Hi, we run atmosphere monitoring stations for our clients, and I want us to build our own automatic sky radiometer on a two-axis sun tracker. It has to find the sun, follow it and scan the sky in seven channels: 315, 400, 500, 675, 870, 940 and 1020 nm. Our software assumes a 1 degree field of view and uses sky readings from 3 degrees off the sun outward, so no direct sun may reach the detector there. Pointing within 0.1 degree, please, so the whole sun stays in view. For the scans it must turn at least 270 degrees each way from south, and tilt from 45 degrees below the horizon to 60 past the zenith, at 10 degrees a second or faster. If it rains it should notice and protect its optics.

It lives on coastal roofs, -5 to 35 °C, with gusts to 45 m/s, and the readings mustn't drift with the weather. Our tables already have three M8 holes equally spaced on a 300 mm circle. Other instruments share them, so nothing may swing outside a 900 mm circle or stand higher than 900 mm. Two people carry it up a ladder: 22 kg at most without site cables. It gets 100 to 240 V mains, 200 W at most, and talks RS-232 to the station computer. Our own technicians look after it with hand tools, so I'd like wear to be taken up on site, not cured with a new drive.

We need about 30 a year, at roughly 7,000 euros each for parts and shop time. We're a small machine shop that does some sheet metal, and we have no thread grinder.

---

## What the sun and the storm ask

The sun is 0.53 degrees across. In a 1 degree field that leaves 0.23 degrees each side, less the blur of the optics, so 0.1 degree of pointing error is affordable.

A 45 m/s gust presses with 1.24 kPa. On about 0.12 m² of side, with a drag coefficient of 1.2, that is 180 N some 0.35 m above the table: 63 N m. The sensor, when upright, shows 0.03 m² at 153 mm from the azimuth axis: 45 N and 6.8 N m. Weight asks less: 3.5 kg of sensor, even 50 mm out of balance, gives 1.7 N m. I rate each axis at 8.5 N m.

## The barrel hangs beside the head

A fork with the barrel between its arms loads its bearings evenly. But the barrel's rear must then swing above the deck: 144 mm of barrel, 62 of plug and about 30 for the cable's bend. On a deck at 351 mm, the front's 327 mm swing brings the top to about 914 mm. That is too high.

So the barrel hangs on one side of a closed head, with the zenith axis 455 mm above the table. The tip reaches 782 mm and sweeps a circle of about 740. The price is an overhang of 90 mm. Two 6005 bearings, 33 mm apart, carry it: 34 N × 123 / 33 = 127 N on the outer one. Wind and worm bring neither above 1 kN, against a rating of several.

## One degree through a lens

Two plain 5 mm holes would need 286 mm between them for a 1 degree field, and the response would have no flat top. A fused silica lens of 60 mm focal length with a 1.05 mm field stop gives 1.05 / 60 = 1.0 degree. A 5 mm aperture keeps the colour blur small, so one stop serves all seven filters.

Ahead of the lens, a turned tube holds five blackened baffles. Its 14 mm mouth stands 232 mm before the aperture, so direct light is cut off at (7 + 2.5) / 232, or 2.3 degrees; half the sun's width makes it 2.6.

The filters sit in a wheel on the shaft of a 28 mm stepper. An eighth, blind place gives the dark reading. The wheel needs a few millinewton metres to start, and the motor gives 30.

The detector would drift with the weather, so its aluminium block is heated and stands on phenolic laminate. In the sun the barrel may pass 40 °C, so the block is held at 50 °C. I estimate a loss of 0.15 W/K: 8.3 W at -5 °C, against a 10 W heater. This one limits itself at 80 °C; one that does so at 60 °C would be only 10 K above the block, too little to give that much.

## One worm drive, used twice

A bought zero-backlash reducer with encoder and brake would do, but two of them would eat much of 7,000 euros. A belt reduction alone would let the wind turn the head whenever the motor is off. I choose a worm that we cut ourselves, the same on both axes.

A belt of 32 to 40 teeth and a single-start worm on a 100-tooth wheel make 125 to 1. A quarter step of a 1.8 degree motor is then 0.0036 degrees. The motor runs at 0.2 N m: 0.2 × 125 × 0.35 efficiency = 8.75 N m. At 12 degrees a second it turns at 250 rpm. Efficiency below a half means that the worm holds a steady load without a brake; creep in gusts, with the motor off, is to be tested.

We can't grind threads, so the worm is cut from 42CrMo4 bar that comes quenched and tempered; nothing is hardened afterwards, so nothing warps. It runs on a hobbed phosphor bronze wheel. At 8.5 N m the teeth carry 8.5 / 0.05 = 170 N.

The worm, its bearings and the motor form one unit on a milled carrier. A shim under it sets 0.02 mm of backlash, 0.023 degrees at the 50 mm pitch radius. As the wheel wears, a technician fits a thinner shim.

## Six hundred degrees without a slip ring

The azimuth turns 300 degrees each way. Slip rings cost money and wear. Instead, four loose wires run up the hollow neck, clamped 282 mm apart with 287 mm of wire between. A wire 1.5 mm off the axis needs only 0.1 mm more length at full twist. How many twists the wires last has still to be tested.

A fixed stop can't allow more than a turn. So a pin on the wheel picks up a loose ring after 171 degrees; 129 degrees later the travel ends. One degree on, the ring has opened a switch, and after another it lands on the carrier. The zenith axis turns only 220 degrees, so a cam and two fixed pins are enough. Three cables in one braided loop join head and barrel outside.

## Cast base, plate head

The azimuth housing needs a boss for two 6008 bearings, a cavity and a flat service face. From solid it would take about 24 kg of bar. At 30 a year a sand casting in A356 around one core is better, machined only at its seats, faces and holes.

The neck is 303 stainless, turned from 48 mm bar. Its 96 mm flange is a separate piece; in one piece the blank would weigh about 12 kg, instead of under 4 for the two.

The head is a frame of milled 6061 plates with painted 5052 covers, cut by laser and bent, so it needs no second pattern. Barrel, caps and tubes are turned 6061. Rubber gaskets are cut by laser. Motors, bearings, seals, supply, optics and connectors are bought.

Three 12 mm legs reach out to feet at 180 mm radius, with M8 studs in the table's holes at 150. With the barrel on the lee side, weight resists tipping with only about 12 N m, so the far stud must hold (63 - 12) / 0.24 = 210 N. A plain bolt would pull the leg toward the table: finger tight, at about 500 N, it bends the leg to 18 MPa at the hole, but full spanner torque, about 15 kN of pull, would bend it for good. So each stud has a flange nut under the leg and another on top, and the leg is squeezed instead of bent. On 130 mm² of flange, 15 kN press with 115 MPa, which 6061 bears.

## Rain, power and wires

Lip seals close both shafts, and a ring on the neck sheds water outside its seal. A heated rain sensor on its own bracket tells the control board, which can have the head turn the barrel to 60 degrees below the horizon. Screwed to the table, the bracket would need a fourth hole there. So its foot reaches to the tip of a leg, 8 mm above the table, and is screwed to that.

Mains stays in the base, behind a fuse and an enclosed 24 V supply. Flange, housing and cover are earthed. The head and barrel have their own boards, so only power and a data pair climb the neck.

## Order of assembly and service

Bearings, spacers and seal go into the housing from above, then the neck; wheel, stop ring and nut follow from below. The worm unit enters through the service opening. This column goes onto the wired base, and the head frame onto the neck. The zenith axis is meshed in the open frame before cover and hub go on, so they come off later without disturbing it. The sensor is built apart and clamped in a cradle with wing nuts. On site the tracker is lowered over the table's studs and levelled; each lower nut is run up until it touches the leg, and then the upper one is tightened. On the sun, four outside screws align the sun sensor to the beam.

## Check against the brief

- **Channels and field:** met, seven and 1.0 degree.
- **Sky from 3 degrees:** met for direct light, cut off at 2.6. The lens's outer zone is still lit there, so scatter is to be tested.
- **Pointing within 0.1 degree:** to be tested. Step and backlash take 0.027 degrees; tooth and bearing errors have still to be added. There is no encoder, and lost steps show only at the home sensor or on the sun sensor.
- **Travel and speed:** met, with 300 degrees each way, -60 to 70 past the zenith, and 12 degrees a second.
- **Rain:** met by sensor and parking angle; sealing is to be tested.
- **Wind:** met by calculation: 6.8 N m of the azimuth's 8.5, and 210 N on a stud that even a finger-tight nut loads with 500. Someone will use a spanner on the table's studs, and the nut under each leg, once it touches, makes that harmless.
- **Salt air:** missed. Outside, the 303 and 304 parts and the A2 fasteners will pit; they must become 316 and A4.
- **Steady readings, -5 to 35 °C:** to be tested. The block must be held hotter than the barrel ever gets, and nothing cools the barrel on a hot, sunny day. Holding 50 °C takes 0.15 × 55 = 8.3 W at -5 °C, of the heater's rated 10. The barrel's highest temperature, and what the heater still gives with the block at 50 °C, have to be measured. The filters aren't heated: their drift must be measured too, and corrected or stopped by heating them.
- **Table and space:** met, with M8 on 300 mm, a 740 mm circle and 782 mm height. A leg carries the rain sensor, so the table needs no further hole.
- **Mass:** met, 7.5 + 8.5 + 3.5 = 19.5 kg.
- **Mains and data:** met. The supply is rated 200 W, but its 24 V is fused at 2 A, which keeps the draw well below that; I expect a draw of about 40 W.
- **Service:** met. Hand tools open the base and head, and shims from 0.5 down to 0.3 mm take up 0.15 mm of tooth wear.
- **Cost:** not costed. The shop-made worm, twisted wires, shared drive parts and single casting serve it, but parts and shop time must be added up against the 7,000 euros before release.

The outside cable loop is the weakest spot. Its braid can brush the housing when the barrel is near upright, and it bends tightly at both ends of the zenith travel. It still needs a guide that keeps it off the housing and its bends within the cables' limit.

design.py (build123d, millimetres) builds the pieces and their assembly, and ends with product, the parts list, where each made piece names the folder of its shop programs. Its other words: bodies: what moves as one, the first standing still; joins: how the copies of a body hold; joints: a tree, each at 0 in the pose drawn; couples: gears, screws, belts and cables; followers: pushed along until they touch; order: each copy with the way it comes from, and how far; show: about six seconds of the product at work; yearly: how many are made in a year; spec: the ratings, loads, sizes and flows of such a product; drives: what moves each axis; tools: tool points with their payload; harnesses: wires and cables with their ends, holds and runs, cut to length. Part 1 of 4:

FILE: design.py
"""Seven-channel sky radiometer on its two-axis sun tracker."""
import math

from build123d import *


# ---- Pose and travel. Bearings count from +x; south lies at +y, away from the service cover.
BEARING, SOUTH, AZIMUTH_SWING = 31, 90, 300
ELEVATION, LOWEST, HIGHEST = 66, -60, 160
MID_ELEVATION = (LOWEST + HIGHEST) / 2

# ---- Threads and sheet
PITCH = {2: 0.4, 2.5: 0.45, 3: 0.5, 4: 0.7, 5: 0.8, 6: 1, 8: 1, 10: 1, 12: 1, 16: 1, 20: 1, 24: 1, 25: 1.5, 26: 1}
CLEAR = {2: 2.4, 2.5: 2.9, 3: 3.4, 4: 4.5, 5: 5.5, 6: 6.6}
HEAD_D = {2: 3.8, 2.5: 4.5, 3: 5.5, 4: 7, 5: 8.5, 6: 10}
CLINCH_HOLE = {3: 4.2, 4: 5.4}
SHEET, BEND_R, STANDOFF_HOLE, STANDOFF_H, PCB, WASHER_T = 2, 2, CLINCH_HOLE[3], 8, 1.6, 0.5
DOWEL, PRESS = 4, 0.02  # pins are m6 in H7; through holes, the stop pins' and the worm bearings' seats are reamed under size
RING_DEEP, SMALL_RING = 1.2, 17  # a recess squeezes an O-ring of 1.5 by a fifth

# ---- Base flange, legs and feet
FLANGE_D, FLANGE_Z, FLANGE_H = 194, 26, 28
DISH_D, DISH_FLOOR = 152, 6
GUTTER_D, GUTTER_W, GUTTER_DEEP, DRAIN_ANGLE = 141, 10, 1.5, 150  # what runs down the wall leaves by a screened drain
GROOVE_D, GROOVE_W, GROOVE_DEEP = 162, 2.8, 1.5  # face groove for a 160 x 2 O-ring
LEG_ANGLES, LEG_ROOT, LEG_TIP, LEG_W, LEG_TIP_W, LEG_BEVEL, LEG_T, LEG_SUNK = (90, 210, 330), 79, 196, 60, 30, 6, 12, 10
LEG_SCREWS = [(87, -14), (87, 14)]
FOOT_R, ANCHOR_R, ANCHOR_D, THUMB_D, THUMB_Z = 180, 150, 9, 36, 15
ANCHOR_TOP, ANCHOR_NUT, ANCHOR_PITCH = 48, (8, 13, 17.9, 8), 1.25  # studs in the table; nuts under and on each leg squeeze it, where a bolt would bend it
FOOT = [(0, 0), (1, 0), (8, 6), (8, 12), (THUMB_D, 12, 0.5), (THUMB_D, 18, 0.5), (8.4, 18), (8.4, 21), (10, 21), (10, 37, 0.8), (0, 37)]
LEVEL_SCREWS, LEVEL_AT, LEVEL_D, TAB_W = [(118, 8), (132, 8)], (125, 42), 24, 26
HOUSING_BOLT_R = 89
SOCKET_ANGLES, SOCKET_FLAT, SOCKET_Z, SOCKET_PITCH, SOCKET_HOLE = {"Mains": 250, "Data": 290, "Rain": 0}, 96, 14.5, 19, 15
SOCKET_BACK, CUP_L, PLUG_END = 18, 4, 62
PINS = {"Power": 2, "Mains": 3, "Rain": 4, "Data": 5, "Link": 6, "Sun": 7}  # no plug fits a socket of another kind

# ---- Housing; heights from the underside of its flange
HOUSING_D, HOUSING_BORE, HOUSING_FLANGE, SHOULDER, CONE_TOP, COLLAR_D, HOUSING_H = 160, 146, 7, 216, 228, 78, 237
BOX_W, BOX_H, BOX_Z, BOX_FACE, BOX_R, COVER_T = 134, 190, 111, 85, 5, 3
GASKET, GASKET_SET = 1.5, 1.25  # 40 Shore, free and with the screws at 0.5 N m
OPENING_W, OPENING_H, OPENING_R = 113, 168, 4
COVER_SCREWS = [(x, z) for x in (-61.5, 61.5) for z in (-56, 0, 56)] + [(x, z) for x in (-32.5, 32.5) for z in (-89.5, 89.5)]
COVER_STUD = (-42, -45)  # earth stud, welded to the cover's inside
DRIVE_Z, BOSS_D, BOSS_Z, SPIGOT_H = 126, 84, 140, 3
AZ_BEARING, AZ_SEATS, AZ_SEAL = (40, 68, 15), (19, 79), (45, 70, 8)  # 6008; seats from the worm wheel's middle
LIP_D, CIRCLIP_D, CIRCLIP_T = 62, 71, 2.5  # groove to DIN 472
CIRCLIP_Z = DRIVE_Z + AZ_SEATS[1] + AZ_BEARING[2]

# ---- Worm drive of both axes: z along the output, 0 in the wheel's middle, the worm along x at -y
MODULE, TEETH, WORM_PD, WORM_L, WHEEL_W, BACKLASH = 1, 100, 18, 26, 8, 0.02  # 0.023 degrees; the mesh runs in synthetic gear grease, -40 to 120 C
CENTRES = (MODULE * TEETH + WORM_PD) / 2
LEAD_ANGLE = math.degrees(math.atan(MODULE / WORM_PD))
SEAT_D, SHAFT_END, THREAD_END, KEY_W, KEY_H, KEY_L, KEY_DEEP, KEYWAY_TO = 25, -31, -19, 8, 7, 28, 4, 15.8  # key to DIN 6885
KEY_SEAT = KEY_W - 0.02  # P9
HUB_TOP, HUB_BOTTOM, HUB_D, RING_SEAT, PIN_R, CAM_PIN_R, KEY_SCREW_Z = 19, -20, 46, 38, 38, 34, 10
SHIM = 0.5  # stacked from 0.3 to 0.7 in steps of 0.01: one shim sets the backlash and is thinned as the wheel wears, another takes the end play out of the worm
THROAT_D, THROAT_R = MODULE * (TEETH + 2), WORM_PD / 2 - MODULE  # the rim wraps round the worm: about 200 MPa along a line at 8.5 N m
END_RELIEF = 0.16  # the teeth are thinner by so much at the wheel's faces, where the grease enters
WHEEL_D = 2 * (CENTRES - math.sqrt(THROAT_R ** 2 - (WHEEL_W / 2) ** 2))
WHEEL = [(SEAT_D, HUB_BOTTOM, 0.5), (RING_SEAT - 0.2, HUB_BOTTOM, 0.5), (RING_SEAT - 0.2, -7.7), (HUB_D, -7.7), (HUB_D, -WHEEL_W / 2), (WHEEL_D, -WHEEL_W / 2),
         (WHEEL_D, WHEEL_W / 2), (HUB_D, WHEEL_W / 2), (HUB_D, HUB_TOP, 0.5), (SEAT_D, HUB_TOP, 0.5)]
PAD_Y, CARRIER_T, CARRIER_X, CARRIER_Z, WINDOW_X, WINDOW_Z, WINDOW_EDGE = -45, 28, 33, (-21, 58), 26, 12, 0.8
PAD_SCREWS, PAD_DOWELS, PAD_SINK = [(x, z) for x in (-22, 22) for z in (30, 50)], [(-22, 40), (22, 40)], 12
WORM_BEARING, WORM_END, PLATE_T = (8, 22, 7), 54, 5  # 608
WORM = [(0, 0.2 - CARRIER_X), (8, 0.2 - CARRIER_X, 0.5), (8, SHIM - WINDOW_X), (12, SHIM - WINDOW_X, 0.3), (12, -WORM_L / 2, 1), (WORM_PD + 2 * MODULE, -WORM_L / 2, 1.5),
        (WORM_PD + 2 * MODULE, WORM_L / 2, 1.5), (12, WORM_L / 2, 1), (12, WINDOW_X, 0.3), (8, WINDOW_X), (8, WORM_END, 0.5), (0, WORM_END)]
PLATE_SCREWS, CAP_SCREWS = [(y, z) for y in (-8, 8) for z in (-16.5, 16.5)], [(0, -16.5), (0, 16.5)]
MOTOR_AT = (10, -57)  # from the worm's axis; takes a 188 mm belt
MOTOR_S, MOTOR_L, MOTOR_P, MOTOR_PILOT, MOTOR_SHAFT = 56.4, 41, 47.14, 38.1, 6.35  # NEMA 23
MOTOR_TEETH, WORM_TEETH, BELT_PITCH, BELT_W, PULLEY_X, PULLEY_HUB = 32, 40, 2, 6, 39, 7
RING_D, RING_T, ARM_R, ARM_W, TRIP_ANGLE = 48, 12, 46, 8, 129
HORN_R, HORN_ANGLE = (50.5, 53, 57), TRIP_ANGLE + 2  # the stop ring's horns reach round the switches and land on the carrier, 2 degrees past the travel
CAM_SPREAD, FINGER_T, FINGER_SLOT, FINGER_ROOT = TRIP_ANGLE - (HIGHEST - LOWEST) / 2, 1.5, 5, 26
SWITCH_AT, LEVER_PIVOT, LIMIT_SCREWS = (36, 14), (-8.6, 7.6), [(-14, -CENTRES), (14, -CENTRES)]  # a switch opens 1 degree past the travel
STOP_PIN, HARD_STOP = 6, 120  # on the zenith axis the pins meet 2.5 degrees past it
LIMIT_BOARD = [(-31, -68, 2), (31, -68, 2), (31, -17, 2), (19, -17, 1), (10, -25, 4), (-10, -25, 4), (-19, -17, 1), (-31, -17, 2)]

# ---- Neck and rain ring, in the drive's heights
NECK_D, NECK_BORE, NECK_FLANGE_D, NECK_FLANGE_T, NECK_TOP, NECK_PILOT, NECK_BOLT_R = 45, 14, 96, 6, 163, 22, 39
NECK_SEAT, NECK_HUB_D, NECK_SCREW_R, NECK_SINK = 151, 62, 17, 5  # six sunk screws and a dowel hold the flange on the neck's shoulder
NECK_SHOULDER, STANDPIPE = AZ_SEATS[1] + AZ_BEARING[2], 16  # the pilot stands 8 above the head's floor and keeps water out of the bore
NECK = [(NECK_BORE, SHAFT_END, 1.5), (SEAT_D, SHAFT_END, 1.2), (SEAT_D, THREAD_END), (SEAT_D - 0.02, THREAD_END), (SEAT_D - 0.02, HUB_TOP + 0.5), (40, HUB_TOP + 0.5, 0.8), (40, NECK_SHOULDER),
        (NECK_D, NECK_SHOULDER, 0.8), (NECK_D, NECK_SEAT, 0.3), (NECK_PILOT - 0.04, NECK_SEAT), (NECK_PILOT - 0.04, NECK_TOP + STANDPIPE, 1), (NECK_BORE, NECK_TOP + STANDPIPE, 1.5)]
NECK_FLANGE = [(NECK_PILOT, NECK_SEAT, 0.8), (NECK_HUB_D, NECK_SEAT, 1), (NECK_HUB_D, NECK_TOP - NECK_FLANGE_T), (NECK_FLANGE_D, NECK_TOP - NECK_FLANGE_T, 0.5),
               (NECK_FLANGE_D, NECK_TOP, 0.5), (NECK_PILOT, NECK_TOP, 0.3)]
RAIN_RING_D, RAIN_RING_T, RAIN_RING_Z = 75, 7, 112

# ---- Head: x toward the sun, y along the zenith axis toward the sensor, z from the top of its floor
REAR, FRONT, END, SIDE, HEAD_H, FLOOR_T, FLOOR_INSET, ZENITH_Z = -112, 78, -104, 77, 169, 8, 6, 104
MID_X, MID_Y, HEAD_L, HEAD_W = (REAR + FRONT) / 2, (END + SIDE) / 2, FRONT - REAR, SIDE - END
WALL_T, RAIL, LIP = 15, 12, 21
WALL_X, WALL_H, RAIL_L, EDGE = HEAD_L / 2 - SHEET, HEAD_H - SHEET, HEAD_W - 2 * (SHEET + WALL_T), 12
WALL_SCREWS, WALL_DOWELS, LIP_SCREWS, TOP_SCREWS = (-66, 0, 66), (-33, 33), (-61, 0, 61), (-50, 50)
PANEL_EDGE, PANEL_HEIGHTS = 7, (21, 145)
CORD, CORD_STEP, CORD_BEVEL, LIP_NOTCH = 3, 2, 3.5, 4.5  # a sponge cord, squeezed by a third, seals cover and panel
PANEL_SCREWS = [(s * (HEAD_W / 2 - PANEL_EDGE), z) for s in (-1, 1) for z in PANEL_HEIGHTS] + [(0, WALL_H - RAIL / 2)]
RAIL_SCREW = (-1, 0)
RAIL_ENDS = [(s * (WALL_X - RAIL / 2 + RAIL_SCREW[0]), WALL_H - RAIL / 2) for s in (-1, 1)]
HEAD_SOCKETS, ROUND_SOCKET_HOLE = {"Power": (34, 66), "Link": (-14, 66), "Sun": (2, 31)}, 16.2
HEAD_BOARD, HEAD_BOARD_AT, BOARD_EDGE, HEAD_POST = (110, 60), (-35, -52), 4.5, 10
BRACKET_X, BRACKET_FOOT, BRACKET_H, BRACKET_SCREWS, CLIP_Z, CLIP_RISE, CLIP_ARM = (-6, 26), 27, 20, [(2, 21), (19, 21)], 12, 3.2, 10
ZE_BEARING, ZE_SEATS, ZE_SEAL = (25, 47, 12), (24, 57), (30, 42, 7)  # 6005
BLOCK_X, BLOCK_Y, BLOCK_Z, BLOCK_FACE = 40, 38, 21, SIDE - SHEET - WALL_T
BLOCK_SCREWS, BLOCK_DOWEL = [(x, y) for x in (-32, 32) for y in (-29, 29)], [(0, -39)]
HUB_OD, HUB_SEAT, HUB_FACE, HUB_SCREW_R, HUB_HOLE = 64, SIDE - SHEET, 84, 27.5, 50
SHAFT_D, SHAFT_PILOT, SHAFT_SCREW_R, SHAFT_SEAT, SHAFT_FACE = 30, 24, 7.5, 72, HUB_SEAT - 0.5  # the shaft ends inside the cover, which so lifts off
ARBOR_D, ARBOR_TIP = 38, 98
ZE_SHOULDER = ZE_SEATS[1] + ZE_BEARING[2]
HUB = [(40, ZE_SHOULDER), (46.95, ZE_SHOULDER, 0.5), (46.95, SIDE + GASKET_SET), (HUB_OD, SIDE + GASKET_SET), (HUB_OD, HUB_FACE, 1.2),
       (ZE_SEAL[1], HUB_FACE, 0.5), (ZE_SEAL[1], HUB_FACE - ZE_SEAL[2]), (40, HUB_FACE - ZE_SEAL[2])]
SHAFT = [(0, SHAFT_END), (SEAT_D, SHAFT_END, 1.2), (SEAT_D, THREAD_END), (SEAT_D - 0.02, THREAD_END), (SEAT_D - 0.02, 22), (SEAT_D, 22), (SEAT_D, ZE_SHOULDER),
         (SHAFT_D, ZE_SHOULDER, 0.3), (SHAFT_D, SHAFT_FACE, 0.3), (SHAFT_PILOT, SHAFT_FACE, 0.3), (SHAFT_PILOT, SHAFT_SEAT), (0, SHAFT_SEAT)]
ARBOR = [(0, SHAFT_SEAT), (SHAFT_PILOT - 0.02, SHAFT_SEAT, 0.4), (SHAFT_PILOT - 0.02, SHAFT_FACE + 0.2), (SHAFT_D, SHAFT_FACE + 0.2, 1), (SHAFT_D, HUB_FACE + 1), (ARBOR_D, HUB_FACE + 1, 0.3),
         (ARBOR_D, ARBOR_TIP - 3.2, 0.5), (SHAFT_PILOT - 0.04, ARBOR_TIP - 3.2), (SHAFT_PILOT - 0.04, ARBOR_TIP, 0.4), (0, ARBOR_TIP)]

# ---- Sensor: z along the beam from the zenith axis, x downward when it looks level, y away from the head
SENSOR_Y, BARREL_D, BARREL_BORE, BARREL_REAR, BARREL_FRONT, CAP_RIM, CAP_T = 153, 86, 80, -144, 76, 2, 14
REAR_BORE, MOUTH_BORE = 78, 81.5  # the bore widens toward the front: each O-ring passes the screw holes untouched and grips only its own land
CAP_D, REAR_CAP_D, MOUTH_D = (bore - 0.1 for bore in (BARREL_BORE, REAR_BORE, MOUTH_BORE))
CAP_INSIDE, CAP_SCREWS_Z = BARREL_FRONT - CAP_RIM - CAP_T, (-139.5, 69.5)
CAP_RINGS_Z, RAMP = (-133.5, 63), 2
LANDS_Z = [z + 2 for z in CAP_RINGS_Z]
CAP_GROOVES = [[(d, z - GROOVE_W / 2), (d - 2 * GROOVE_DEEP, z - GROOVE_W / 2), (d - 2 * GROOVE_DEEP, z + GROOVE_W / 2), (d, z + GROOVE_W / 2)] for d, z in zip((REAR_CAP_D, CAP_D), CAP_RINGS_Z)]
FRONT_CAP = [(0, CAP_INSIDE), (CAP_D, CAP_INSIDE, 0.5), *CAP_GROOVES[1], (CAP_D, LANDS_Z[1] + 0.2), (MOUTH_D, LANDS_Z[1] + RAMP + 0.2),
             (MOUTH_D, BARREL_FRONT - CAP_RIM), (BARREL_D, BARREL_FRONT - CAP_RIM), (BARREL_D, BARREL_FRONT, 0.5), (0, BARREL_FRONT)]
REAR_CAP = [(0, BARREL_REAR), (REAR_CAP_D, BARREL_REAR, 0.5), *CAP_GROOVES[0], (REAR_CAP_D, BARREL_REAR + CAP_T, 0.8), (0, BARREL_REAR + CAP_T)]
BARREL = [(REAR_BORE, BARREL_REAR, 0.5), (BARREL_D, BARREL_REAR, 0.5), (BARREL_D, BARREL_FRONT - CAP_RIM, 0.3), (MOUTH_BORE, BARREL_FRONT - CAP_RIM, 0.5),
          (MOUTH_BORE, LANDS_Z[1] + RAMP), (BARREL_BORE, LANDS_Z[1]), (BARREL_BORE, LANDS_Z[0] + 1.5 * RAMP), (REAR_BORE, LANDS_Z[0])]
LOCATOR, LOCATOR_X, LOCATOR_L = [(8, 16)], 40.6, 10  # an off-centre pin in the cradle enters a blind hole: the barrel seats one way only
SUN_LEAD_D, LEAD_CLIP_T, LEAD_CLIP_W, LEAD_CLIP_ARM = 5, 0.5, 8, 8  # a clip under a screw of the rear cap holds the sun sensor's lead
LEAD_CLIP_RISE = SUN_LEAD_D / 2 + LEAD_CLIP_T
SENSOR_SOCKETS, DRYER_X = {"Power": (0, 17), "Link": (0, -17)}, 27
DRYER_HEAD, DRYER_SLOT = 12, 2.5
DRYER = [(0, -DRYER_HEAD), (23, -DRYER_HEAD, 1), (23, 0), (14.4, 0), (14.4, 2), (16, 2), (16, CAP_T, 0.7), (10, CAP_T), (10, 5), (9, 5), (9, 2.5), (0, 2.5)]
BEAM_X, SUN_X, TUBE_D, SLEEVE_D, SLEEVE_TOP, TUBE_TOP, WINDOW_D, WINDOW_T = -23, 21, 28, 38, 127, 296, 20, 2
LENS_Z, LENS_D, LENS_R, BAFFLE_Z, BAFFLE_L, BAFFLES, STOP_D, STOP_T, STOP_HOLE = 62, 20, 27.5, SLEEVE_TOP - 12, 35, 5, 10, 0.5, 1.05  # 1 degree at f = 60
APERTURE, STOP_Z = 5, 5  # f/12, with the stop between the foci of 315 and 1020 nm: every channel takes the whole sun to 0.15 degrees off
NOSE_Z, BAFFLE_END = BAFFLE_Z + 0.8, BAFFLE_Z + BAFFLES * BAFFLE_L + 0.4  # over an O-ring of 1; end play for the baffles
COLLAR = [(16, 65.5), (20, 65.5), (20, 69.5), (24, 69.5, 0.7), (24, 74), (22.4, 74), (22.4, BARREL_FRONT), (SLEEVE_D, BARREL_FRONT, 0.3), (SLEEVE_D, SLEEVE_TOP, 0.8),
          (26, SLEEVE_TOP), (26, BAFFLE_Z + 2.5), (25, BAFFLE_Z + 2.5), (25, BAFFLE_Z), (16, BAFFLE_Z)]
COLLIMATOR = [(22, NOSE_Z, 0.3), (24.6, NOSE_Z), (24.6, BAFFLE_Z + 4), (26, BAFFLE_Z + 4.7), (26, SLEEVE_TOP - 2), (24.5, SLEEVE_TOP - 2), (24.5, SLEEVE_TOP),
              (TUBE_D, SLEEVE_TOP), (TUBE_D, TUBE_TOP, 0.5), (WINDOW_D + 0.4, TUBE_TOP), (WINDOW_D + 0.4, TUBE_TOP - WINDOW_T),
              (14, TUBE_TOP - WINDOW_T), (14, BAFFLE_END), (22, BAFFLE_END)]
BAFFLE = [(19, 0), (21.8, 0, 0.3), (21.8, BAFFLE_L, 0.3), (14, BAFFLE_L, 0.6), (14, BAFFLE_L - 1), (19, BAFFLE_L - 1)]
COLLAR_RING = 25  # an O-ring under the collar's foot keeps rain out of the thread and the barrel
COLLAR_SCREWS = [(BARREL_FRONT + 5, 135), (SLEEVE_TOP - 5, 315)]  # height and angle; one shuts the port for purging the tube, one locks the collimator
SUN_BLOCK, SUN_BLOCK_H, SUN_PITCH, SUN_ROOM, SUN_SOCKET_Z, SUN_FLANGE, SUN_TOP = 32, 18, 24, 20, 7, 149, 159
SUN_FOOT, TILT_HOLE = BARREL_FRONT + 1.5, 3.7  # the block rocks on a ball, 1 degree each way; its four screws set and lock it
PIVOT_D, PIVOT_T, PIVOT_R, PIVOT_HOLE, PIVOT_TIP = 27, 1, 5, 8, BARREL_FRONT - 1
PIVOT_Z = BARREL_FRONT + math.sqrt(PIVOT_R ** 2 - (PIVOT_HOLE / 2) ** 2)
SUN_PIVOT = [(0, SUN_FOOT - PIVOT_T), (PIVOT_D, SUN_FOOT - PIVOT_T, 0.2), (PIVOT_D, SUN_FOOT), (SUN_ROOM - 0.05, SUN_FOOT), (SUN_ROOM - 0.05, SUN_FOOT + 2.5, 0.4), (0, SUN_FOOT + 2.5)]
SUN_SEAT = SUN_FOOT + SUN_BLOCK_H
SUN_TUBE = [(8.5, SUN_SEAT - 6), (16, SUN_SEAT - 6, 0.7), (16, SUN_SEAT - 2), (14.4, SUN_SEAT - 2), (14.4, SUN_SEAT), (26, SUN_SEAT, 0.3), (26, SUN_FLANGE - 3), (36, SUN_FLANGE - 3, 0.3),
            (36, SUN_FLANGE, 0.3), (TUBE_D, SUN_FLANGE), (TUBE_D, SUN_TOP, 0.5), (WINDOW_D + 0.4, SUN_TOP), (WINDOW_D + 0.4, SUN_TOP - WINDOW_T), (STOP_D + 0.2, SUN_TOP - WINDOW_T),
            (STOP_D + 0.2, SUN_TOP - 4), (8.5, SUN_TOP - 4)]  # seats of quadrant, pinhole and window
HOOD_PEAK, SUN_HOOD_PEAK, HOOD_LOW, HOOD_T, HOOD_LAP, EAR_GAP, EAR_END, EAR_SCREW = (-3, 39), (-10, 35), (13, 8), 0.8, 10, 2, 23, (19.5, 4)
BAND_Z, BAND_T, SPLIT_X, STRAP_X, STUD_Y, CLAMP_BORE, SADDLE_HOLE = 15, 7, -12, -21, 53, BARREL_D + 0.1, 3
SADDLE = [(SPLIT_X, -58), (28, -58, 2), (28, -45, 5), (51, -20, 3), (51, 20, 3), (21, 50, 3), (2, 50, 5), (2, 60, 2), (SPLIT_X, 60)]
STRAP = [(SPLIT_X - 1, -60), (SPLIT_X - 1, 60), (STRAP_X, 60, 2), (STRAP_X, 46, 5), (-49, 19, 3), (-49, -19, 3), (STRAP_X, -46, 5), (STRAP_X, -60, 2)]
BOSS_X, BOSS_Y, BOSS_SEAT, TIE_W, CRADLE_WINDOW = -19, (SADDLE[0][1], -CLAMP_BORE / 2), -50, 24, 28
FRAME_Z, FRAME_T, FRAME_D, POST_R, INDEX_R, INDEX_ANGLE = 29, 6, 78, 35, 28, -67.5
FILTERS, FILTER_D, FILTER_T, DISC_D, DISC_TOP, DISC_SCREW_R, DISC_SET_Z = (315, 400, 500, 675, 870, 940, 1020), 12.5, 5, 62, 54, 12, 43
FILTER_WHEEL = [(5, 39, 0.3), (14, 39, 0.5), (14, 47), (DISC_D, 47, 0.3), (DISC_D, DISC_TOP, 0.3), (5, DISC_TOP, 0.3)]
SMALL_S, SMALL_L, SMALL_P, SMALL_PILOT = 28, 32, 23, 22  # NEMA 11
DETECTOR_X, DETECTOR_W, DETECTOR_Z, DETECTOR_SCREWS, HEATER_Z = (-33, -15), 34, -5, [(-24, -12), (-24, 12)], 9
BREAK_T, BREAK_PILOT, BREAK_NOSE, BEAM_HOLE = 6, 11, 2, 7  # on this laminate the block loses 0.15 W/K: 8.3 W hold 50 C at -5 C
DIODE_SEAT, DIODE_LEAD_IN = 8.5, 0.5  # close round the TO-5 can
PROBE_L, PROBE_DEEP = 12, 9  # the thermistor and its hole
DETECTOR_TOP, MAGNET = FRAME_Z - BREAK_T, (3, 6)
TRAY_X, TRAY_W, TRAY_TOE, TRAY_SCREWS = 15, 44, 32, [(27, -16), (27, 16)]
PREAMP_BOARD, PREAMP_Z, CONVERTER_BOARD, CONVERTER_Z = [(-33, -21, 5), (12, -21, 2), (12, 21, 2), (-33, 21, 5)], -10, (86, 64), -69
SCREEN_AT, SCREEN = (-6, 5.5), (26.2, 26.2, 11)

# ---- Chassis in the base, from the floor of the dish
CHASSIS_LEFT, CHASSIS_RIGHT, CHASSIS_FRONT, CHASSIS_REAR, TONGUE, TONGUE_W = -60, 54, -44, 46, -62, 56
CONTROL_BOARD, CONTROL_Z, BASE_CLIP_Z = (104, 60), 94, 59
MAINS_BOARD, MAINS_Y, MAINS_Z = (54, 50), -7, 88  # its screws lie clear of the parts on the control board
TIE_AT, TIE_SLOT, TIE_BRIDGE = (-24, 40), (6, 2.5), 4  # a cable tie holds the mains wires to the left wall
CHASSIS_SCREWS, EARTH_STUD = [(-40, 28), (40, 28), (20, -53)], (0, -54)
NUT_T, LUG_T, LOCK_T, TOOTHED_T = 3.2, 0.8, 0.9, {4: 0.5, 5: 0.6}  # what stands on the earth studs, and under the screws that carry the earth
SUPPLY, SUPPLY_Y, SUPPLY_SINK = (104, 62, 40), -12, 3
SUPPLY_SCREWS = [(x, SUPPLY_Y + y) for x in (-40, 40) for y in (-22, 22)]

# ---- Rain sensor
RAIN_AT, RAIN_SIZE, RAIN_FOOT, RAIN_RISER, RAIN_SLOPE, RAIN_RAMP, RAIN_PITCH = (-152, 265, 8), (64, 42, 12), 92, 14, 20, 88, (56, 34)
RAIN_T, RAIN_ARM, RAIN_TONGUE, RAIN_SCREWS = 2, (62, 136), (161, 11), [(-5, LEG_T / 2), (5, LEG_T / 2)]  # the foot reaches to a leg's tip, as the table has no hole for it
GLAND_Z, GLAND_L = 7, 12

UP, DOWN = (Align.CENTER, Align.CENTER, Align.MIN), (Align.CENTER, Align.CENTER, Align.MAX)


# ======================================================================== features
def polar(r, angle):
    return r * math.cos(math.radians(angle)), r * math.sin(math.radians(angle))


def ring_of(r, count, start=0):
    return [polar(r, start + 360 * k / count) for k in range(count)]


def grid(w, h=None, at=(0, 0)):
    return [(at[0] + i * w / 2, at[1] + j * (h or w) / 2) for i in (-1, 1) for j in (-1, 1)]


def board_holes(size, at=(0, 0)):
    return grid(size[0] - 2 * BOARD_EDGE, size[1] - 2 * BOARD_EDGE, at)


def on(side, level, points):
    """Places on the face that looks toward side ("+X" ... "-Z"); points give the two other coordinates in their order."""
    k, sign = "XYZ".index(side[1]), int(side[0] + "1")
    normal = [sign * (i == k) for i in range(3)]
    return [Plane((*p[:k], level, *p[k:]), x_dir=(k != 0, k == 0, 0), z_dir=normal).location for p in points]


def around(r, z, angles, points=((0, 0),)):
    """Places that look outward from the z axis."""
    return [Rot(0, 0, a) * p for a in angles for p in on("+X", r, [(u, z + v) for u, v in points])]


def drill(places, d, depth):
    with Locations(*places):
        Cylinder(d / 2, depth, align=DOWN, mode=Mode.SUBTRACT)


def tap(places, m, depth):
    """A blind thread, drilled three pitches deeper."""
    drill(places, m, depth)
    drill(places, m - PITCH[m], depth + 3 * PITCH[m])


def counterbore(places, m, sink, depth):
    drill(places, CLEAR[m], depth)
    drill(places, HEAD_D[m] + 1, sink)


def recess(places, bore):
    """The seat of an O-ring of that bore and 1.5 cord."""
    drill(places, bore + 3.2, RING_DEEP)


def rod(d, z0, z1, mode=Mode.ADD, at=((0, 0),)):
    with Locations(*[(x, y, z0) for x, y in at]):
        Cylinder(d / 2, z1 - z0, align=UP, mode=mode)


def slab(xs, ys, zs, mode=Mode.ADD):
    with Locations((xs[0], ys[0], zs[0])):
        Box(xs[1] - xs[0], ys[1] - ys[0], zs[1] - zs[0], align=Align.MIN, mode=mode)


def outline(corners, plane=Plane.XY):
    """A sketch through corners (u, v) or (u, v, radius)."""
    points = [c[:2] for c in corners]
    if sum(a[0] * b[1] - a[1] * b[0] for a, b in zip(points, points[1:] + points[:1])) < 0:
        points.reverse()
    with BuildSketch(plane) as sketch:
        Polygon(*points, align=None)
        for u, v, r in (c for c in corners if len(c) == 3):
            fillet(sketch.vertices().sort_by_distance((u, v, 0))[0], r)
    return sketch.sketch


def contour(profile):
    """(radius, z) points of a turned section that is given as (diameter, z) or (diameter, z, chamfer)."""
    corners, points = [Vector(p[0] / 2, p[1]) for p in profile], []
    for k, p in enumerate(profile):
        here, beside = corners[k], (corners[k - 1], corners[(k + 1) % len(profile)])
        points += [here + (other - here).normalized() * p[2] for other in beside] if len(p) == 3 else [here]
    return [(p.X, p.Y) for p in points]


def half_section(profile):
    return outline(contour(profile), Plane.XZ)


def bush(bore, d, length, edge=0.3):
    return [(bore, 0, edge), (d, 0, edge), (d, length, edge), (bore, length, edge)]


def folded(path, plane, t=SHEET):
    """The section of a bent sheet whose outer face follows path; it turns left at every bend."""
    path = [Vector(*p) for p in path]
    left = [(b - a).normalized().rotate(Axis.Z, 90) for a, b in zip(path, path[1:])]
    inner = [p + (a + b) * (t / (1 + a.dot(b))) for p, a, b in zip(path, left[:1] + left, left + left[-1:])]
    side = lambda line, r: [(p.X, p.Y, r) if 0 < k < len(line) - 1 else (p.X, p.Y) for k, p in enumerate(line)]
    return outline(side(path, BEND_R + t) + side(inner, BEND_R)[::-1], plane)


def turned(profile):
    with BuildPart() as piece:
        revolve(half_section(profile), Axis.Z)
    return piece.part


# ======================================================================== base
def make_base_flange():
    with BuildPart() as flange:
        revolve(half_section(BASE_FLANGE), Axis.Z)
        with BuildSketch(Plane.XY.offset(FLANGE_H)):
            Circle((GROOVE_D + GROOVE_W) / 2)
            Circle((GROOVE_D - GROOVE_W) / 2, mode=Mode.SUBTRACT)
        extrude(amount=-GROOVE_DEEP, mode=Mode.SUBTRACT)
        with BuildSketch(Plane.XY.offset(DISH_FLOOR)):
            Circle((GUTTER_D + GUTTER_W) / 2)
            Circle((GUTTER_D - GUTTER_W) / 2, mode=Mode.SUBTRACT)
        extrude(amount=-GUTTER_DEEP, mode=Mode.SUBTRACT)
        drill(DRAIN, 8, DISH_FLOOR)
        with BuildSketch():  # pockets that locate the legs
            with PolarLocations(LEG_ROOT + 20, 3, LEG_ANGLES[0]):
                RectangleRounded(40, LEG_W + 0.1, 5.5)
        extrude(amount=LEG_SUNK, mode=Mode.SUBTRACT)
        tap([Rot(0, 0, a) * p for a in LEG_ANGLES for p in on("-Z", LEG_SUNK, LEG_SCREWS)], 6, 11)
        tap(on("+Z", FLANGE_H, HOUSING_BOLTS), 5, 11)
        drill(on("+Z", DISH_FLOOR, CHASSIS_SCREWS), 4, DISH_FLOOR)
        drill(on("+Z", DISH_FLOOR, SUPPLY_SCREWS), 8, SUPPLY_SINK)  # room for the supply's screw heads
        with Locations(*around(SOCKET_FLAT, FLANGE_H / 2, SOCKET_ANGLES.values())):
            Box(40, 40, 5, align=UP, mode=Mode.SUBTRACT)
        drill(around(SOCKET_FLAT, SOCKET_Z, SOCKET_ANGLES.values()), SOCKET_HOLE, 23)
        tap(around(SOCKET_FLAT, SOCKET_Z, SOCKET_ANGLES.values(), grid(SOCKET_PITCH)), 2.5, 7)
    return flange.part


BASE_FLANGE = [(0, 0), (FLANGE_D, 0, 0.8), (FLANGE_D, FLANGE_H, 0.5), (DISH_D, FLANGE_H, 0.8), (DISH_D, DISH_FLOOR), (0, DISH_FLOOR)]
HOUSING_BOLTS, DRAIN = [polar(HOUSING_BOLT_R, a) for a in LEG_ANGLES], on("-Z", 0, [polar(GUTTER_D / 2, DRAIN_ANGLE)])


def make_leg():
    half = [(LEG_ROOT, LEG_W / 2, 6), (FLANGE_D / 2, LEG_W / 2, 10), (LEG_TIP - LEG_BEVEL, LEG_TIP_W / 2, 3), (LEG_TIP, LEG_TIP_W / 2 - LEG_BEVEL, 3)]
    with BuildPart() as leg:
        extrude(outline(half + [(x, -y, r) for x, y, r in half[::-1]]), LEG_T)
        drill(on("+Z", LEG_T, LEG_SCREWS), CLEAR[6], LEG_T)
        drill(on("+Z", LEG_T, [(ANCHOR_R, 0)]), ANCHOR_D, LEG_T)
        drill(on("+Z", LEG_T, [(FOOT_R, 0)]), 10, LEG_T)
        tap(on("-Z", 0, LEVEL_SCREWS), 3, 7)
        tap(on("+X", LEG_TIP, RAIN_SCREWS), 4, 6.5)
    return leg.part


def make_levelling_screw():
    with BuildPart() as screw:
        revolve(half_section(FOOT), Axis.Z)
        drill(TOMMY_HOLES, 3, 6)
    return screw.part


TOMMY_HOLES = around(THUMB_D / 2, THUMB_Z, (0, 90, 180, 270))


def make_level_tab():
    x, y = LEVEL_AT
    with BuildPart() as tab:
        extrude(outline([(x - TAB_W / 2, 1, 2), (x + TAB_W / 2, 1, 2), (x + TAB_W / 2, y + TAB_W / 2, 12), (x - TAB_W / 2, y + TAB_W / 2, 12)]), SHEET)
        drill(on("+Z", SHEET, LEVEL_SCREWS), CLEAR[3], SHEET)
    return tab.part


def housing_skin(stock=0):
    """The outside of the casting; stock stands on the faces that are machined."""
    r, top, foot = HOUSING_D / 2, HOUSING_H + stock, -(SPIGOT_H + stock)
    with BuildPart() as skin:
        revolve(outline([(0, foot), (FLANGE_D / 2 + stock, foot), (FLANGE_D / 2 + stock, HOUSING_FLANGE - 1), (FLANGE_D / 2 + stock - 1, HOUSING_FLANGE),
                         (r, HOUSING_FLANGE, 3), (r, SHOULDER, 3), (COLLAR_D / 2, CONE_TOP, 4), (COLLAR_D / 2, top), (0, top)], Plane.XZ), Axis.Z)
        with BuildSketch(Plane.XZ.offset(BOX_FACE + stock)):
            with Locations((0, BOX_Z)):
                RectangleRounded(BOX_W, BOX_H, BOX_R)
        extrude(amount=38 - BOX_FACE - stock, taper=-1)
        fillet([e for e in skin.edges(Select.NEW) if abs(math.hypot(e.center().X, e.center().Y) - r) < 0.1], 3)
    return skin.part


def housing_room(stock=0):
    """The cored inside, round the bearing boss and its pad"""
    with BuildPart() as room:
        revolve(outline([(0, -10), (HOUSING_BORE / 2, -10), (HOUSING_BORE / 2, SHOULDER - 6, 5), (BOSS_D / 2, CONE_TOP - 9, 5), (BOSS_D / 2, BOSS_Z, 3), (0, BOSS_Z)], Plane.XZ), Axis.Z)
        with BuildSketch(Plane.XZ.offset(BOSS_D / 2 + 1)):
            with Locations((0, BOX_Z)):
                RectangleRounded(OPENING_W, OPENING_H, OPENING_R)
        extrude(amount=50)
        with BuildSketch(Plane.XZ.offset(20)):
            with Locations((0, DRIVE_Z + PAD_DOWELS[0][1])):
                RectangleRounded(58, 36, 5)
        extrude(amount=-PAD_Y + stock - 20, mode=Mode.SUBTRACT)
    return room.part


HOUSING_BORES = [(0, BOSS_Z - 1), (LIP_D, BOSS_Z - 1), (LIP_D, DRIVE_Z + AZ_SEATS[0]), (AZ_BEARING[1], DRIVE_Z + AZ_SEATS[0]), (AZ_BEARING[1], CIRCLIP_Z), (CIRCLIP_D, CIRCLIP_Z),
                 (CIRCLIP_D, CIRCLIP_Z + CIRCLIP_T + 0.15), (AZ_BEARING[1], CIRCLIP_Z + CIRCLIP_T + 0.15), (AZ_BEARING[1], HOUSING_H - AZ_SEAL[2], 0.4),
                 (AZ_SEAL[1], HOUSING_H - AZ_SEAL[2]), (AZ_SEAL[1], HOUSING_H - 0.6), (AZ_SEAL[1] + 1.2, HOUSING_H), (0, HOUSING_H)]
HOUSING_FOOT = [(DISH_D - 0.1, 0), (DISH_D - 0.1, 0.6 - SPIGOT_H), (DISH_D - 1.3, -SPIGOT_H), (FLANGE_D + 2, -SPIGOT_H), (FLANGE_D + 2, 0)]


def make_housing():
    skin, room = housing_skin(), housing_room()
    with BuildPart() as housing:
        add(skin)
        add(room, mode=Mode.SUBTRACT)
        revolve(half_section(HOUSING_BORES), Axis.Z, mode=Mode.SUBTRACT)
        revolve(half_section(HOUSING_FOOT), Axis.Z, mode=Mode.SUBTRACT)
        drill(on("+Z", HOUSING_FLANGE, HOUSING_BOLTS), CLEAR[5], HOUSING_FLANGE)
        tap(on("-Y", -BOX_FACE, [(x, BOX_Z + z) for x, z in COVER_SCREWS]), 4, 9.5)
        tap(on("-Y", PAD_Y, [(x, DRIVE_Z + z) for x, z in PAD_SCREWS]), 5, 10.5)
        drill(on("-Y", PAD_Y, [(x, DRIVE_Z + z) for x, z in PAD_DOWELS]), DOWEL, 7)
    return housing.part


def make_service_cover():
    with BuildPart() as cover:
        with BuildSketch():
            RectangleRounded(BOX_W, BOX_H, BOX_R)
        extrude(amount=COVER_T)
        drill(on("+Z", COVER_T, COVER_SCREWS), CLEAR[4], COVER_T)
    return cover.part


def make_cover_gasket():
    with BuildPart() as gasket:
        with BuildSketch():
            RectangleRounded(BOX_W, BOX_H, BOX_R)
            RectangleRounded(OPENING_W, OPENING_H, OPENING_R, mode=Mode.SUBTRACT)
        extrude(amount=GASKET)
        drill(on("+Z", GASKET, COVER_SCREWS), CLEAR[4], GASKET)
    return gasket.part


CONTROL_POSTS = on("-Y", CHASSIS_REAR, board_holes(CONTROL_BOARD, (0, CONTROL_Z)))
MAINS_POSTS = on("+X", CHASSIS_LEFT, board_holes(MAINS_BOARD, (MAINS_Y, MAINS_Z)))
CHASSIS_PLAN = [(CHASSIS_LEFT + 6, CHASSIS_FRONT, 4), (-TONGUE_W / 2, CHASSIS_FRONT, 3), (-TONGUE_W / 2, TONGUE, 4), (TONGUE_W / 2, TONGUE, 4), (TONGUE_W / 2, CHASSIS_FRONT, 3),
                (CHASSIS_RIGHT, CHASSIS_FRONT, 4), (CHASSIS_RIGHT, CHASSIS_REAR - 10), (CHASSIS_LEFT + 6, CHASSIS_REAR - 10)]


def make_chassis():
    """Carries the supply, the control board on its rear wall and the mains board on its left one"""
    with BuildPart() as chassis:
        extrude(outline(CHASSIS_PLAN), SHEET)
        extrude(folded([(0, 0), (CHASSIS_REAR, 0), (CHASSIS_REAR, CONTROL_Z + CONTROL_BOARD[1] / 2 + 2)], Plane.YZ), CHASSIS_RIGHT, both=True)
        extrude(folded([(CHASSIS_LEFT, MAINS_Z + MAINS_BOARD[1] / 2 + 2), (CHASSIS_LEFT, 0), (0, 0)], Plane.XZ.offset(-MAINS_Y)), MAINS_BOARD[0] / 2 + 2, both=True)
        with BuildSketch(Plane.YZ.offset(CHASSIS_LEFT)):
            with Locations(TIE_AT):
                with GridLocations(TIE_BRIDGE + TIE_SLOT[1], 0, 2, 1):
                    SlotOverall(*TIE_SLOT, rotation=90)
        extrude(amount=SHEET, mode=Mode.SUBTRACT)
        drill([p * Pos(0, 0, SHEET) for p in CONTROL_POSTS + MAINS_POSTS], STANDOFF_HOLE, SHEET)
        drill(on("-Y", CHASSIS_REAR - SHEET, [(CLIP_ARM, BASE_CLIP_Z)]), CLINCH_HOLE[3], SHEET)
        drill(on("+Z", SHEET, CHASSIS_SCREWS), CLEAR[4], SHEET)
        drill(on("+Z", SHEET, SUPPLY_SCREWS), CLEAR[3], SHEET)
        drill(on("+Z", SHEET, [EARTH_STUD]), 4, SHEET)
    return chassis.part


def make_rain_bracket():
    """One sheet: ramp, foot, and an upright whose tongue lies on the end of a leg, clear of the levelling screw's wheel"""
    run, rise = polar(RAIN_RAMP, RAIN_SLOPE)
    half, leg_end, leg_top = RAIN_SIZE[1] / 2 + 2, LEG_TIP - RAIN_AT[1], FLANGE_Z + LEG_SUNK - RAIN_AT[2]
    with BuildPart() as bracket:
        extrude(folded([(run, RAIN_RISER + rise), (0, RAIN_RISER), (0, 0), (RAIN_FOOT, 0)], Plane.XZ, RAIN_T), half, both=True)
        extrude(folded([(leg_end, leg_top), (leg_end, 0), (half, 0)], Plane.YZ.offset(RAIN_ARM[0]), RAIN_T), RAIN_ARM[1] - RAIN_ARM[0])
        slab((RAIN_ARM[0], RAIN_TONGUE[0]), (leg_end, leg_end + RAIN_T), (leg_top - RAIN_TONGUE[1], leg_top))
        drill([RAIN_SEAT * p for p in on("+Z", 0, grid(*RAIN_PITCH))], CLEAR[3], RAIN_T)
        drill(on("+Y", leg_end + RAIN_T, [(y - RAIN_AT[0], leg_top - LEG_T + z) for y, z in RAIN_SCREWS]), CLEAR[4], RAIN_T)
    return bracket.part


RAIN_SEAT = Pos(0, 0, RAIN_RISER) * Rot(0, -RAIN_SLOPE, 0) * Pos(RAIN_RAMP - 1 - RAIN_SIZE[0] / 2, 0, 0)


# ======================================================================== worm drive
def cut_keyway():
    with BuildSketch(Plane.YZ.offset(SEAT_D / 2 - KEY_DEEP)) as slot:
        SlotOverall(KEY_L, KEY_SEAT, rotation=90)
    extrude(slot.sketch, KEY_H, mode=Mode.SUBTRACT)


NECK_BOLTS, NECK_DOWEL = ring_of(NECK_BOLT_R, 6), [(0, NECK_BOLT_R)]
NECK_SCREWS, NECK_PIN = ring_of(NECK_SCREW_R, 6), [(0, NECK_SCREW_R)]


def make_neck():
    with BuildPart() as neck:
        revolve(half_section(NECK), Axis.Z)
        cut_keyway()
        tap(on("+Z", NECK_SEAT, NECK_SCREWS), 4, 10.5)
        drill(on("+Z", NECK_SEAT, NECK_PIN), DOWEL + 0.02, 7)
    return neck.part


def make_neck_flange():
    with BuildPart() as flange:
        revolve(half_section(NECK_FLANGE), Axis.Z)
        counterbore(on("+Z", NECK_TOP, NECK_SCREWS), 4, NECK_SINK, NECK_TOP - NECK_SEAT)
        drill(on("+Z", NECK_TOP, NECK_BOLTS), CLEAR[5], NECK_FLANGE_T)
        drill(on("+Z", NECK_TOP, NECK_DOWEL + NECK_PIN), DOWEL - PRESS, NECK_TOP - NECK_SEAT)
    return flange.part


RAIN_RING = bush(NECK_D + 0.05, RAIN_RING_D, RAIN_RING_T, 0.6)
AZ_SPACER = bush(61, AZ_BEARING[1] - 0.1, AZ_SEATS[1] - AZ_SEATS[0] - AZ_BEARING[2])
ZE_SPACER = bush(41, ZE_BEARING[1] - 0.1, ZE_SEATS[1] - ZE_SEATS[0] - ZE_BEARING[2])
THRUST_RING = bush(SEAT_D + 0.1, 31, ZE_SEATS[0] - HUB_TOP)


def inner_sleeve(bore, d, spacer):
    """Stands between the inner rings; its rib centres it in the outer spacer until the shaft is in."""
    rib, length = spacer[0][0] - 1, spacer[-1][1]
    return [(bore, 0, 0.8), (d, 0, 0.3), (d, length / 2 - 2), (rib, length / 2 - 2, 0.5), (rib, length / 2 + 2, 0.5), (d, length / 2 + 2), (d, length, 0.3), (bore, length, 0.8)]


AZ_SLEEVE, ZE_SLEEVE = inner_sleeve(AZ_BEARING[0] + 0.1, 47, AZ_SPACER), inner_sleeve(ZE_BEARING[0] + 0.1, 31, ZE_SPACER)


def make_rain_ring():
    with BuildPart() as ring:
        revolve(half_section(RAIN_RING), Axis.Z)
        drill(around(RAIN_RING_D / 2, RAIN_RING_T / 2, [0]), 4, 17)
    return ring.part


def make_azimuth_spacer():
    return turned(AZ_SPACER)


def make_zenith_spacer():
    return turned(ZE_SPACER)


def make_azimuth_sleeve():
    return turned(AZ_SLEEVE)


def make_zenith_sleeve():
    return turned(ZE_SLEEVE)


def make_thrust_ring():
    return turned(THRUST_RING)


def throat(z, height=0):
    """How far the point of a tooth that lies height above the pitch circle moves outward at z, as the tooth wraps round the worm."""
    r = WORM_PD / 2 - height
    return r - math.sqrt(r ** 2 - z ** 2)


def gear_section(z):
    """Involute teeth of the worm wheel at height z, shifted by the throat and turned to follow the worm's right-hand thread."""
    pitch_r, pressure, points = MODULE * TEETH / 2, math.radians(20), []
    involute, play = lambda a: math.tan(a) - a, BACKLASH + END_RELIEF * (2 * z / WHEEL_W) ** 4
    for height in (-1.25 * MODULE, 0, MODULE):
        r, thickness = pitch_r + height + throat(z, height), math.pi * MODULE / 2 + 2 * throat(z, height) * math.tan(pressure) - play
        turn = math.degrees(math.asin(z / (WORM_PD / 2 - height)) / TEETH)
        points.append((r, turn, math.degrees(thickness / (2 * pitch_r) + involute(pressure) - involute(math.acos(pitch_r * math.cos(pressure) / r)))))
    flank = lambda k, side: [(*polar(r, turn + 360 * k / TEETH + side * half), z) for r, turn, half in points]
    edges = []
    for k in range(TEETH):
        rising, falling = flank(k, -1), flank(k, 1)[::-1]
        edges += [Edge.make_three_point_arc(*rising), Edge.make_line(rising[2], falling[0]), Edge.make_three_point_arc(*falling), Edge.make_line(falling[2], flank(k + 1, -1)[0])]
    return Face(Wire(edges))


WHEEL_PINS, KEY_SCREW = [(0, -PIN_R), (0, CAM_PIN_R)], around(HUB_D / 2, KEY_SCREW_Z, [0])


def make_worm_wheel():
    with BuildPart() as wheel:
        loft([gear_section(k * WHEEL_W / 4) for k in range(-2, 3)])
        rod(HUB_D - 2, -WHEEL_W / 2, WHEEL_W / 2, Mode.SUBTRACT)
        revolve(half_section([p for p in WHEEL if p[0] < WHEEL_D]), Axis.Z)
        drill(on("+Z", WHEEL_W / 2, WHEEL_PINS), DOWEL - PRESS, WHEEL_W)
        drill(KEY_SCREW, 5, 9)  # a set screw takes up the key's play
        slab((0, KEYWAY_TO), (-KEY_W / 2, KEY_W / 2), (HUB_BOTTOM, HUB_TOP), Mode.SUBTRACT)
    return wheel.part


def make_worm():
    lead, root, slope = math.pi * MODULE, WORM_PD / 2 - 1.25 * MODULE, math.tan(math.radians(20))
    gap = [(r, s * (lead / 4 + (r - WORM_PD / 2) * slope)) for r, s in ((root, -1), (root + 2.6, -1), (root + 2.6, 1), (root, 1))]
    groove = Solid.sweep(outline(gap, Plane.XZ).face(), Wire([Edge.make_helix(lead, lead, WORM_PD / 2)]), is_frenet=True)
    with BuildPart() as worm:
        revolve(outline(contour(WORM), Plane.YZ), Axis.Z)
        for k in range(-5, 5):
            add(Pos(0, 0, k * lead) * groove, mode=Mode.SUBTRACT)
        slab((3.5, 5), (-4, 4), (PULLEY_X, WORM_END), Mode.SUBTRACT)  # flat for the pulley's set screw
    return worm.part


def make_worm_carrier():
    outer, across = PAD_Y - CARRIER_T, lambda points: [(y - CENTRES, z) for y, z in points]
    with BuildPart() as carrier:
        slab((-CARRIER_X, CARRIER_X), (outer, PAD_Y - SHIM), CARRIER_Z)
        with BuildSketch(Plane.XZ.offset(-PAD_Y)):
            RectangleRounded(2 * WINDOW_X, 2 * WINDOW_Z, 5.5)
        extrude(amount=CARRIER_T, mode=Mode.SUBTRACT)
        chamfer(carrier.faces().sort_by(Axis.Y)[-1].inner_wires()[0].edges(), WINDOW_EDGE)  # clears the wheel's rim
        drill(on("+X", CARRIER_X, across([(0, 0)])), WORM_BEARING[1] - PRESS, 2 * CARRIER_X)
        chamfer([e for e in carrier.edges().filter_by(GeomType.CIRCLE) if abs(e.arc_center.X) > CARRIER_X - 1], 0.4)
        counterbore(on("-Y", outer, PAD_SCREWS), 5, PAD_SINK, CARRIER_T)
        drill(on("+Y", PAD_Y - SHIM, PAD_DOWELS), DOWEL + 0.02, 6)
        tap(on("+X", CARRIER_X, across(PLATE_SCREWS)) + on("-X", -CARRIER_X, across(CAP_SCREWS)), 3, 8)
        drill(on("-Z", CARRIER_Z[0], LIMIT_SCREWS), 3, 10)
    return carrier.part


def make_mesh_shim():
    with BuildPart() as shim:
        with BuildSketch():
            with Locations((0, PAD_DOWELS[0][1])):
                RectangleRounded(56, 34, 4)
        extrude(amount=SHIM)
        drill(on("+Z", SHIM, PAD_SCREWS), CLEAR[5], SHIM)
        drill(on("+Z", SHIM, PAD_DOWELS), CLEAR[DOWEL], SHIM)
    return shim.part

def make_motor_plate():
    (y, z), s, w = MOTOR_AT, 28, CARRIER_T / 2
    with BuildPart() as plate:
        extrude(outline([(w, 22, 3), (-w, 22, 3), (-w, z + s + 6, 3), (y - s, z + s, 3), (y - s, z - s, 3), (y + s, z - s, 3), (y + s, z + s, 3), (w, z + s, 4)]), PLATE_T)
        drill(on("+Z", PLATE_T, [(0, 0)]), 17, PLATE_T)
        drill(on("+Z", PLATE_T, [MOTOR_AT]), MOTOR_PILOT + 0.9, PLATE_T)  # the play tensions the belt
        drill(on("+Z", PLATE_T, PLATE_SCREWS), CLEAR[3], PLATE_T)
        drill(on("+Z", PLATE_T, grid(MOTOR_P, at=MOTOR_AT)), 4, PLATE_T)
    return plate.part


def make_bearing_cap():
    with BuildPart() as cap:
        with BuildSketch():
            RectangleRounded(CARRIER_T, 42, 5)
            Circle(8.5, mode=Mode.SUBTRACT)
        extrude(amount=PLATE_T)
        drill(on("+Z", PLATE_T, CAP_SCREWS), CLEAR[3], PLATE_T)
    return cap.part


def trip_ring(arm):
    """A ring on the wheel's hub with an arm toward +y, whose flanks press the limit switches; arm is the right half of its outline."""
    with BuildPart() as ring:
        rod(RING_D, 0, RING_T)
        extrude(outline(arm + [(-c[0], *c[1:]) for c in arm[::-1]]), RING_T)
        fillet([e for e in ring.edges().filter_by(Axis.Z) if e.center().Y > 5 and abs(math.hypot(e.center().X, e.center().Y) - RING_D / 2) < 0.01], 2.5)
        rod(RING_SEAT, 0, RING_T, Mode.SUBTRACT)
    return ring.part


def make_stop_ring():
    """Its horns are the azimuth's hard stops: they lie flat on the carrier's face before a switch's lever bottoms."""
    (inner, outer, tip), (cos, sin) = HORN_R, polar(1, HORN_ANGLE)
    horn = lambda y: ((SHIM - PAD_Y + y * cos) / sin, y)
    return trip_ring([(ARM_W / 2, 20), (ARM_W / 2, inner, 2.5), (*horn(inner), 0.3), (*horn(outer), 1), (ARM_W / 2, tip, 5)])


def make_stop_cam():
    flank = lambda s, r, inset=0: tuple(Vector(s * (ARM_W / 2 - inset), r).rotate(Axis.Z, -s * CAM_SPREAD))[:2]
    blank = trip_ring([flank(1, 20), (*flank(1, ARM_R), 1)])
    with BuildPart() as cam:
        add(blank)
        drill(on("+Z", RING_T, WHEEL_PINS[1:]), DOWEL + 0.1, RING_T)
        with BuildSketch():  # slots make the flanks springy, so that they don't crush a switch before the pins meet
            for s in (-1, 1):
                with Locations(flank(s, ARM_R, FINGER_T + FINGER_SLOT / 2)):
                    SlotOverall(2 * (ARM_R - FINGER_ROOT), FINGER_SLOT, rotation=90 - s * CAM_SPREAD)
        extrude(amount=RING_T, mode=Mode.SUBTRACT)
    return cam.part


# ======================================================================== head
HEAD_ON_NECK = lambda points: [(y, -x) for x, y in points]
WALL_LINES = (END + EDGE, SIDE - EDGE)
FLOOR_WALL_SCREWS = [(MID_X + x, y) for x in WALL_SCREWS for y in WALL_LINES]
FLOOR_DOWELS = [(MID_X + x, y) for y in WALL_LINES for x in WALL_DOWELS]
FLOOR_LIP_SCREWS = [(x, MID_Y + y) for x in (REAR + EDGE, FRONT - EDGE) for y in LIP_SCREWS]


def make_head_floor():
    with BuildPart() as floor:
        with BuildSketch():
            with Locations((MID_X, MID_Y)):
                RectangleRounded(HEAD_L - 2 * FLOOR_INSET, HEAD_W - 2 * FLOOR_INSET, 3)
            Circle(NECK_PILOT / 2, mode=Mode.SUBTRACT)
        extrude(amount=-FLOOR_T)
        drill(on("+Z", 0, HEAD_ON_NECK(NECK_BOLTS)), CLEAR[5], FLOOR_T)
        drill(on("+Z", 0, HEAD_ON_NECK(NECK_DOWEL)), DOWEL + 0.02, FLOOR_T)
        drill(on("+Z", 0, FLOOR_DOWELS), DOWEL - PRESS, FLOOR_T)
        drill(on("+Z", 0, FLOOR_WALL_SCREWS + FLOOR_LIP_SCREWS), CLEAR[4], FLOOR_T)
        drill(on("+Z", 0, board_holes(HEAD_BOARD, HEAD_BOARD_AT) + BRACKET_SCREWS), 3, FLOOR_T)
    return floor.part


WALL_LINE = WALL_T + SHEET - EDGE
WALL_EDGE_SCREWS = on("+Y", WALL_H, [(x, WALL_LINE) for x in TOP_SCREWS]) + [
    p for side, x in (("+X", WALL_X), ("-X", -WALL_X)) for p in on(side, x, [(y, WALL_T + SHEET - PANEL_EDGE) for y in PANEL_HEIGHTS])]


def wall_blank():
    """An end plate of the head, lying on its inner face, y upward; notched for the panels' lips"""
    half = [(WALL_X - LIP - 1, 0), (WALL_X - LIP + 1, LIP_NOTCH, 5), (WALL_X, LIP_NOTCH), (WALL_X, WALL_H - CORD_BEVEL), (WALL_X - CORD_BEVEL, WALL_H)]
    with BuildPart() as wall:
        extrude(outline(half + [(-c[0], *c[1:]) for c in half[::-1]]), WALL_T)
        chamfer(wall.edges().group_by(Axis.Y)[-1].sort_by(Axis.Z)[-1], 1.5)  # clears the cover's bend
        for x in (-WALL_X, WALL_X - CORD_STEP):  # steps for the cords
            slab((x, x + CORD_STEP), (0, WALL_H), (WALL_T - CORD_STEP, WALL_T), Mode.SUBTRACT)
        counterbore(on("+Z", WALL_T, RAIL_ENDS), 4, 7, WALL_T)
        tap(on("-Y", 0, [(x, WALL_LINE) for x in WALL_SCREWS]), 4, 9.5)
        drill(on("-Y", 0, [(x, WALL_LINE) for x in WALL_DOWELS]), DOWEL + 0.02, 6)
        tap(WALL_EDGE_SCREWS, 3, 7)
    return wall.part


def make_hub_wall():
    blank, about_axis = wall_blank(), lambda points: [(MID_X - y, ZENITH_Z + x) for x, y in points]
    with BuildPart() as wall:
        add(blank)
        drill(on("+Z", WALL_T, about_axis([(0, 0)])), HUB_OD, WALL_T)
        chamfer(wall.edges(Select.LAST).filter_by(GeomType.CIRCLE).sort_by(Axis.Z)[0], 0.5)
        counterbore(on("+Z", WALL_T, about_axis(BLOCK_SCREWS)), 5, 7, WALL_T)
        drill(on("-Z", 0, about_axis(BLOCK_DOWEL)), DOWEL + 0.02, 6)
    return wall.part


def make_end_frame():
    blank = wall_blank()
    with BuildPart() as frame:
        add(blank)
        with BuildSketch():
            with Locations((0, 88)):
                RectangleRounded(140, 116, 12)
        extrude(amount=WALL_T, mode=Mode.SUBTRACT)
    return frame.part


def make_rail():
    with BuildPart() as rail:
        Box(RAIL, RAIL_L, RAIL)
        chamfer(rail.edges().filter_by(Axis.Y).sort_by_distance((RAIL, 0, RAIL))[0], CORD_BEVEL)
        tap(RAIL_END_SCREWS, 4, 9.5)
        tap(RAIL_FACE_SCREW, 3, 7)
    return rail.part


RAIL_END_SCREWS, RAIL_FACE_SCREW = on("+Y", RAIL_L / 2, [RAIL_SCREW]) + on("-Y", -RAIL_L / 2, [RAIL_SCREW]), on("+X", RAIL / 2, [(0, 0)])

COVER_TOP_SCREWS = [(MID_X + x, y) for x in TOP_SCREWS for y in WALL_LINES]


def make_head_cover():
    with BuildPart() as cover:
        extrude(folded([(SIDE, 0), (SIDE, HEAD_H), (END, HEAD_H), (END, 0)], Plane.YZ.offset(MID_X)), WALL_X, both=True)
        with BuildSketch(Plane.XZ.offset(-SIDE)):  # under the hub, notched for its screws
            with Locations((0, ZENITH_Z)):
                Circle(HUB_HOLE / 2)
                for angle in (45, 135):
                    SlotCenterToCenter(2 * HUB_SCREW_R, CLEAR[4], rotation=angle)
        extrude(amount=SHEET, mode=Mode.SUBTRACT)
        drill(on("+Z", HEAD_H, COVER_TOP_SCREWS), CLEAR[3], SHEET)
    return cover.part
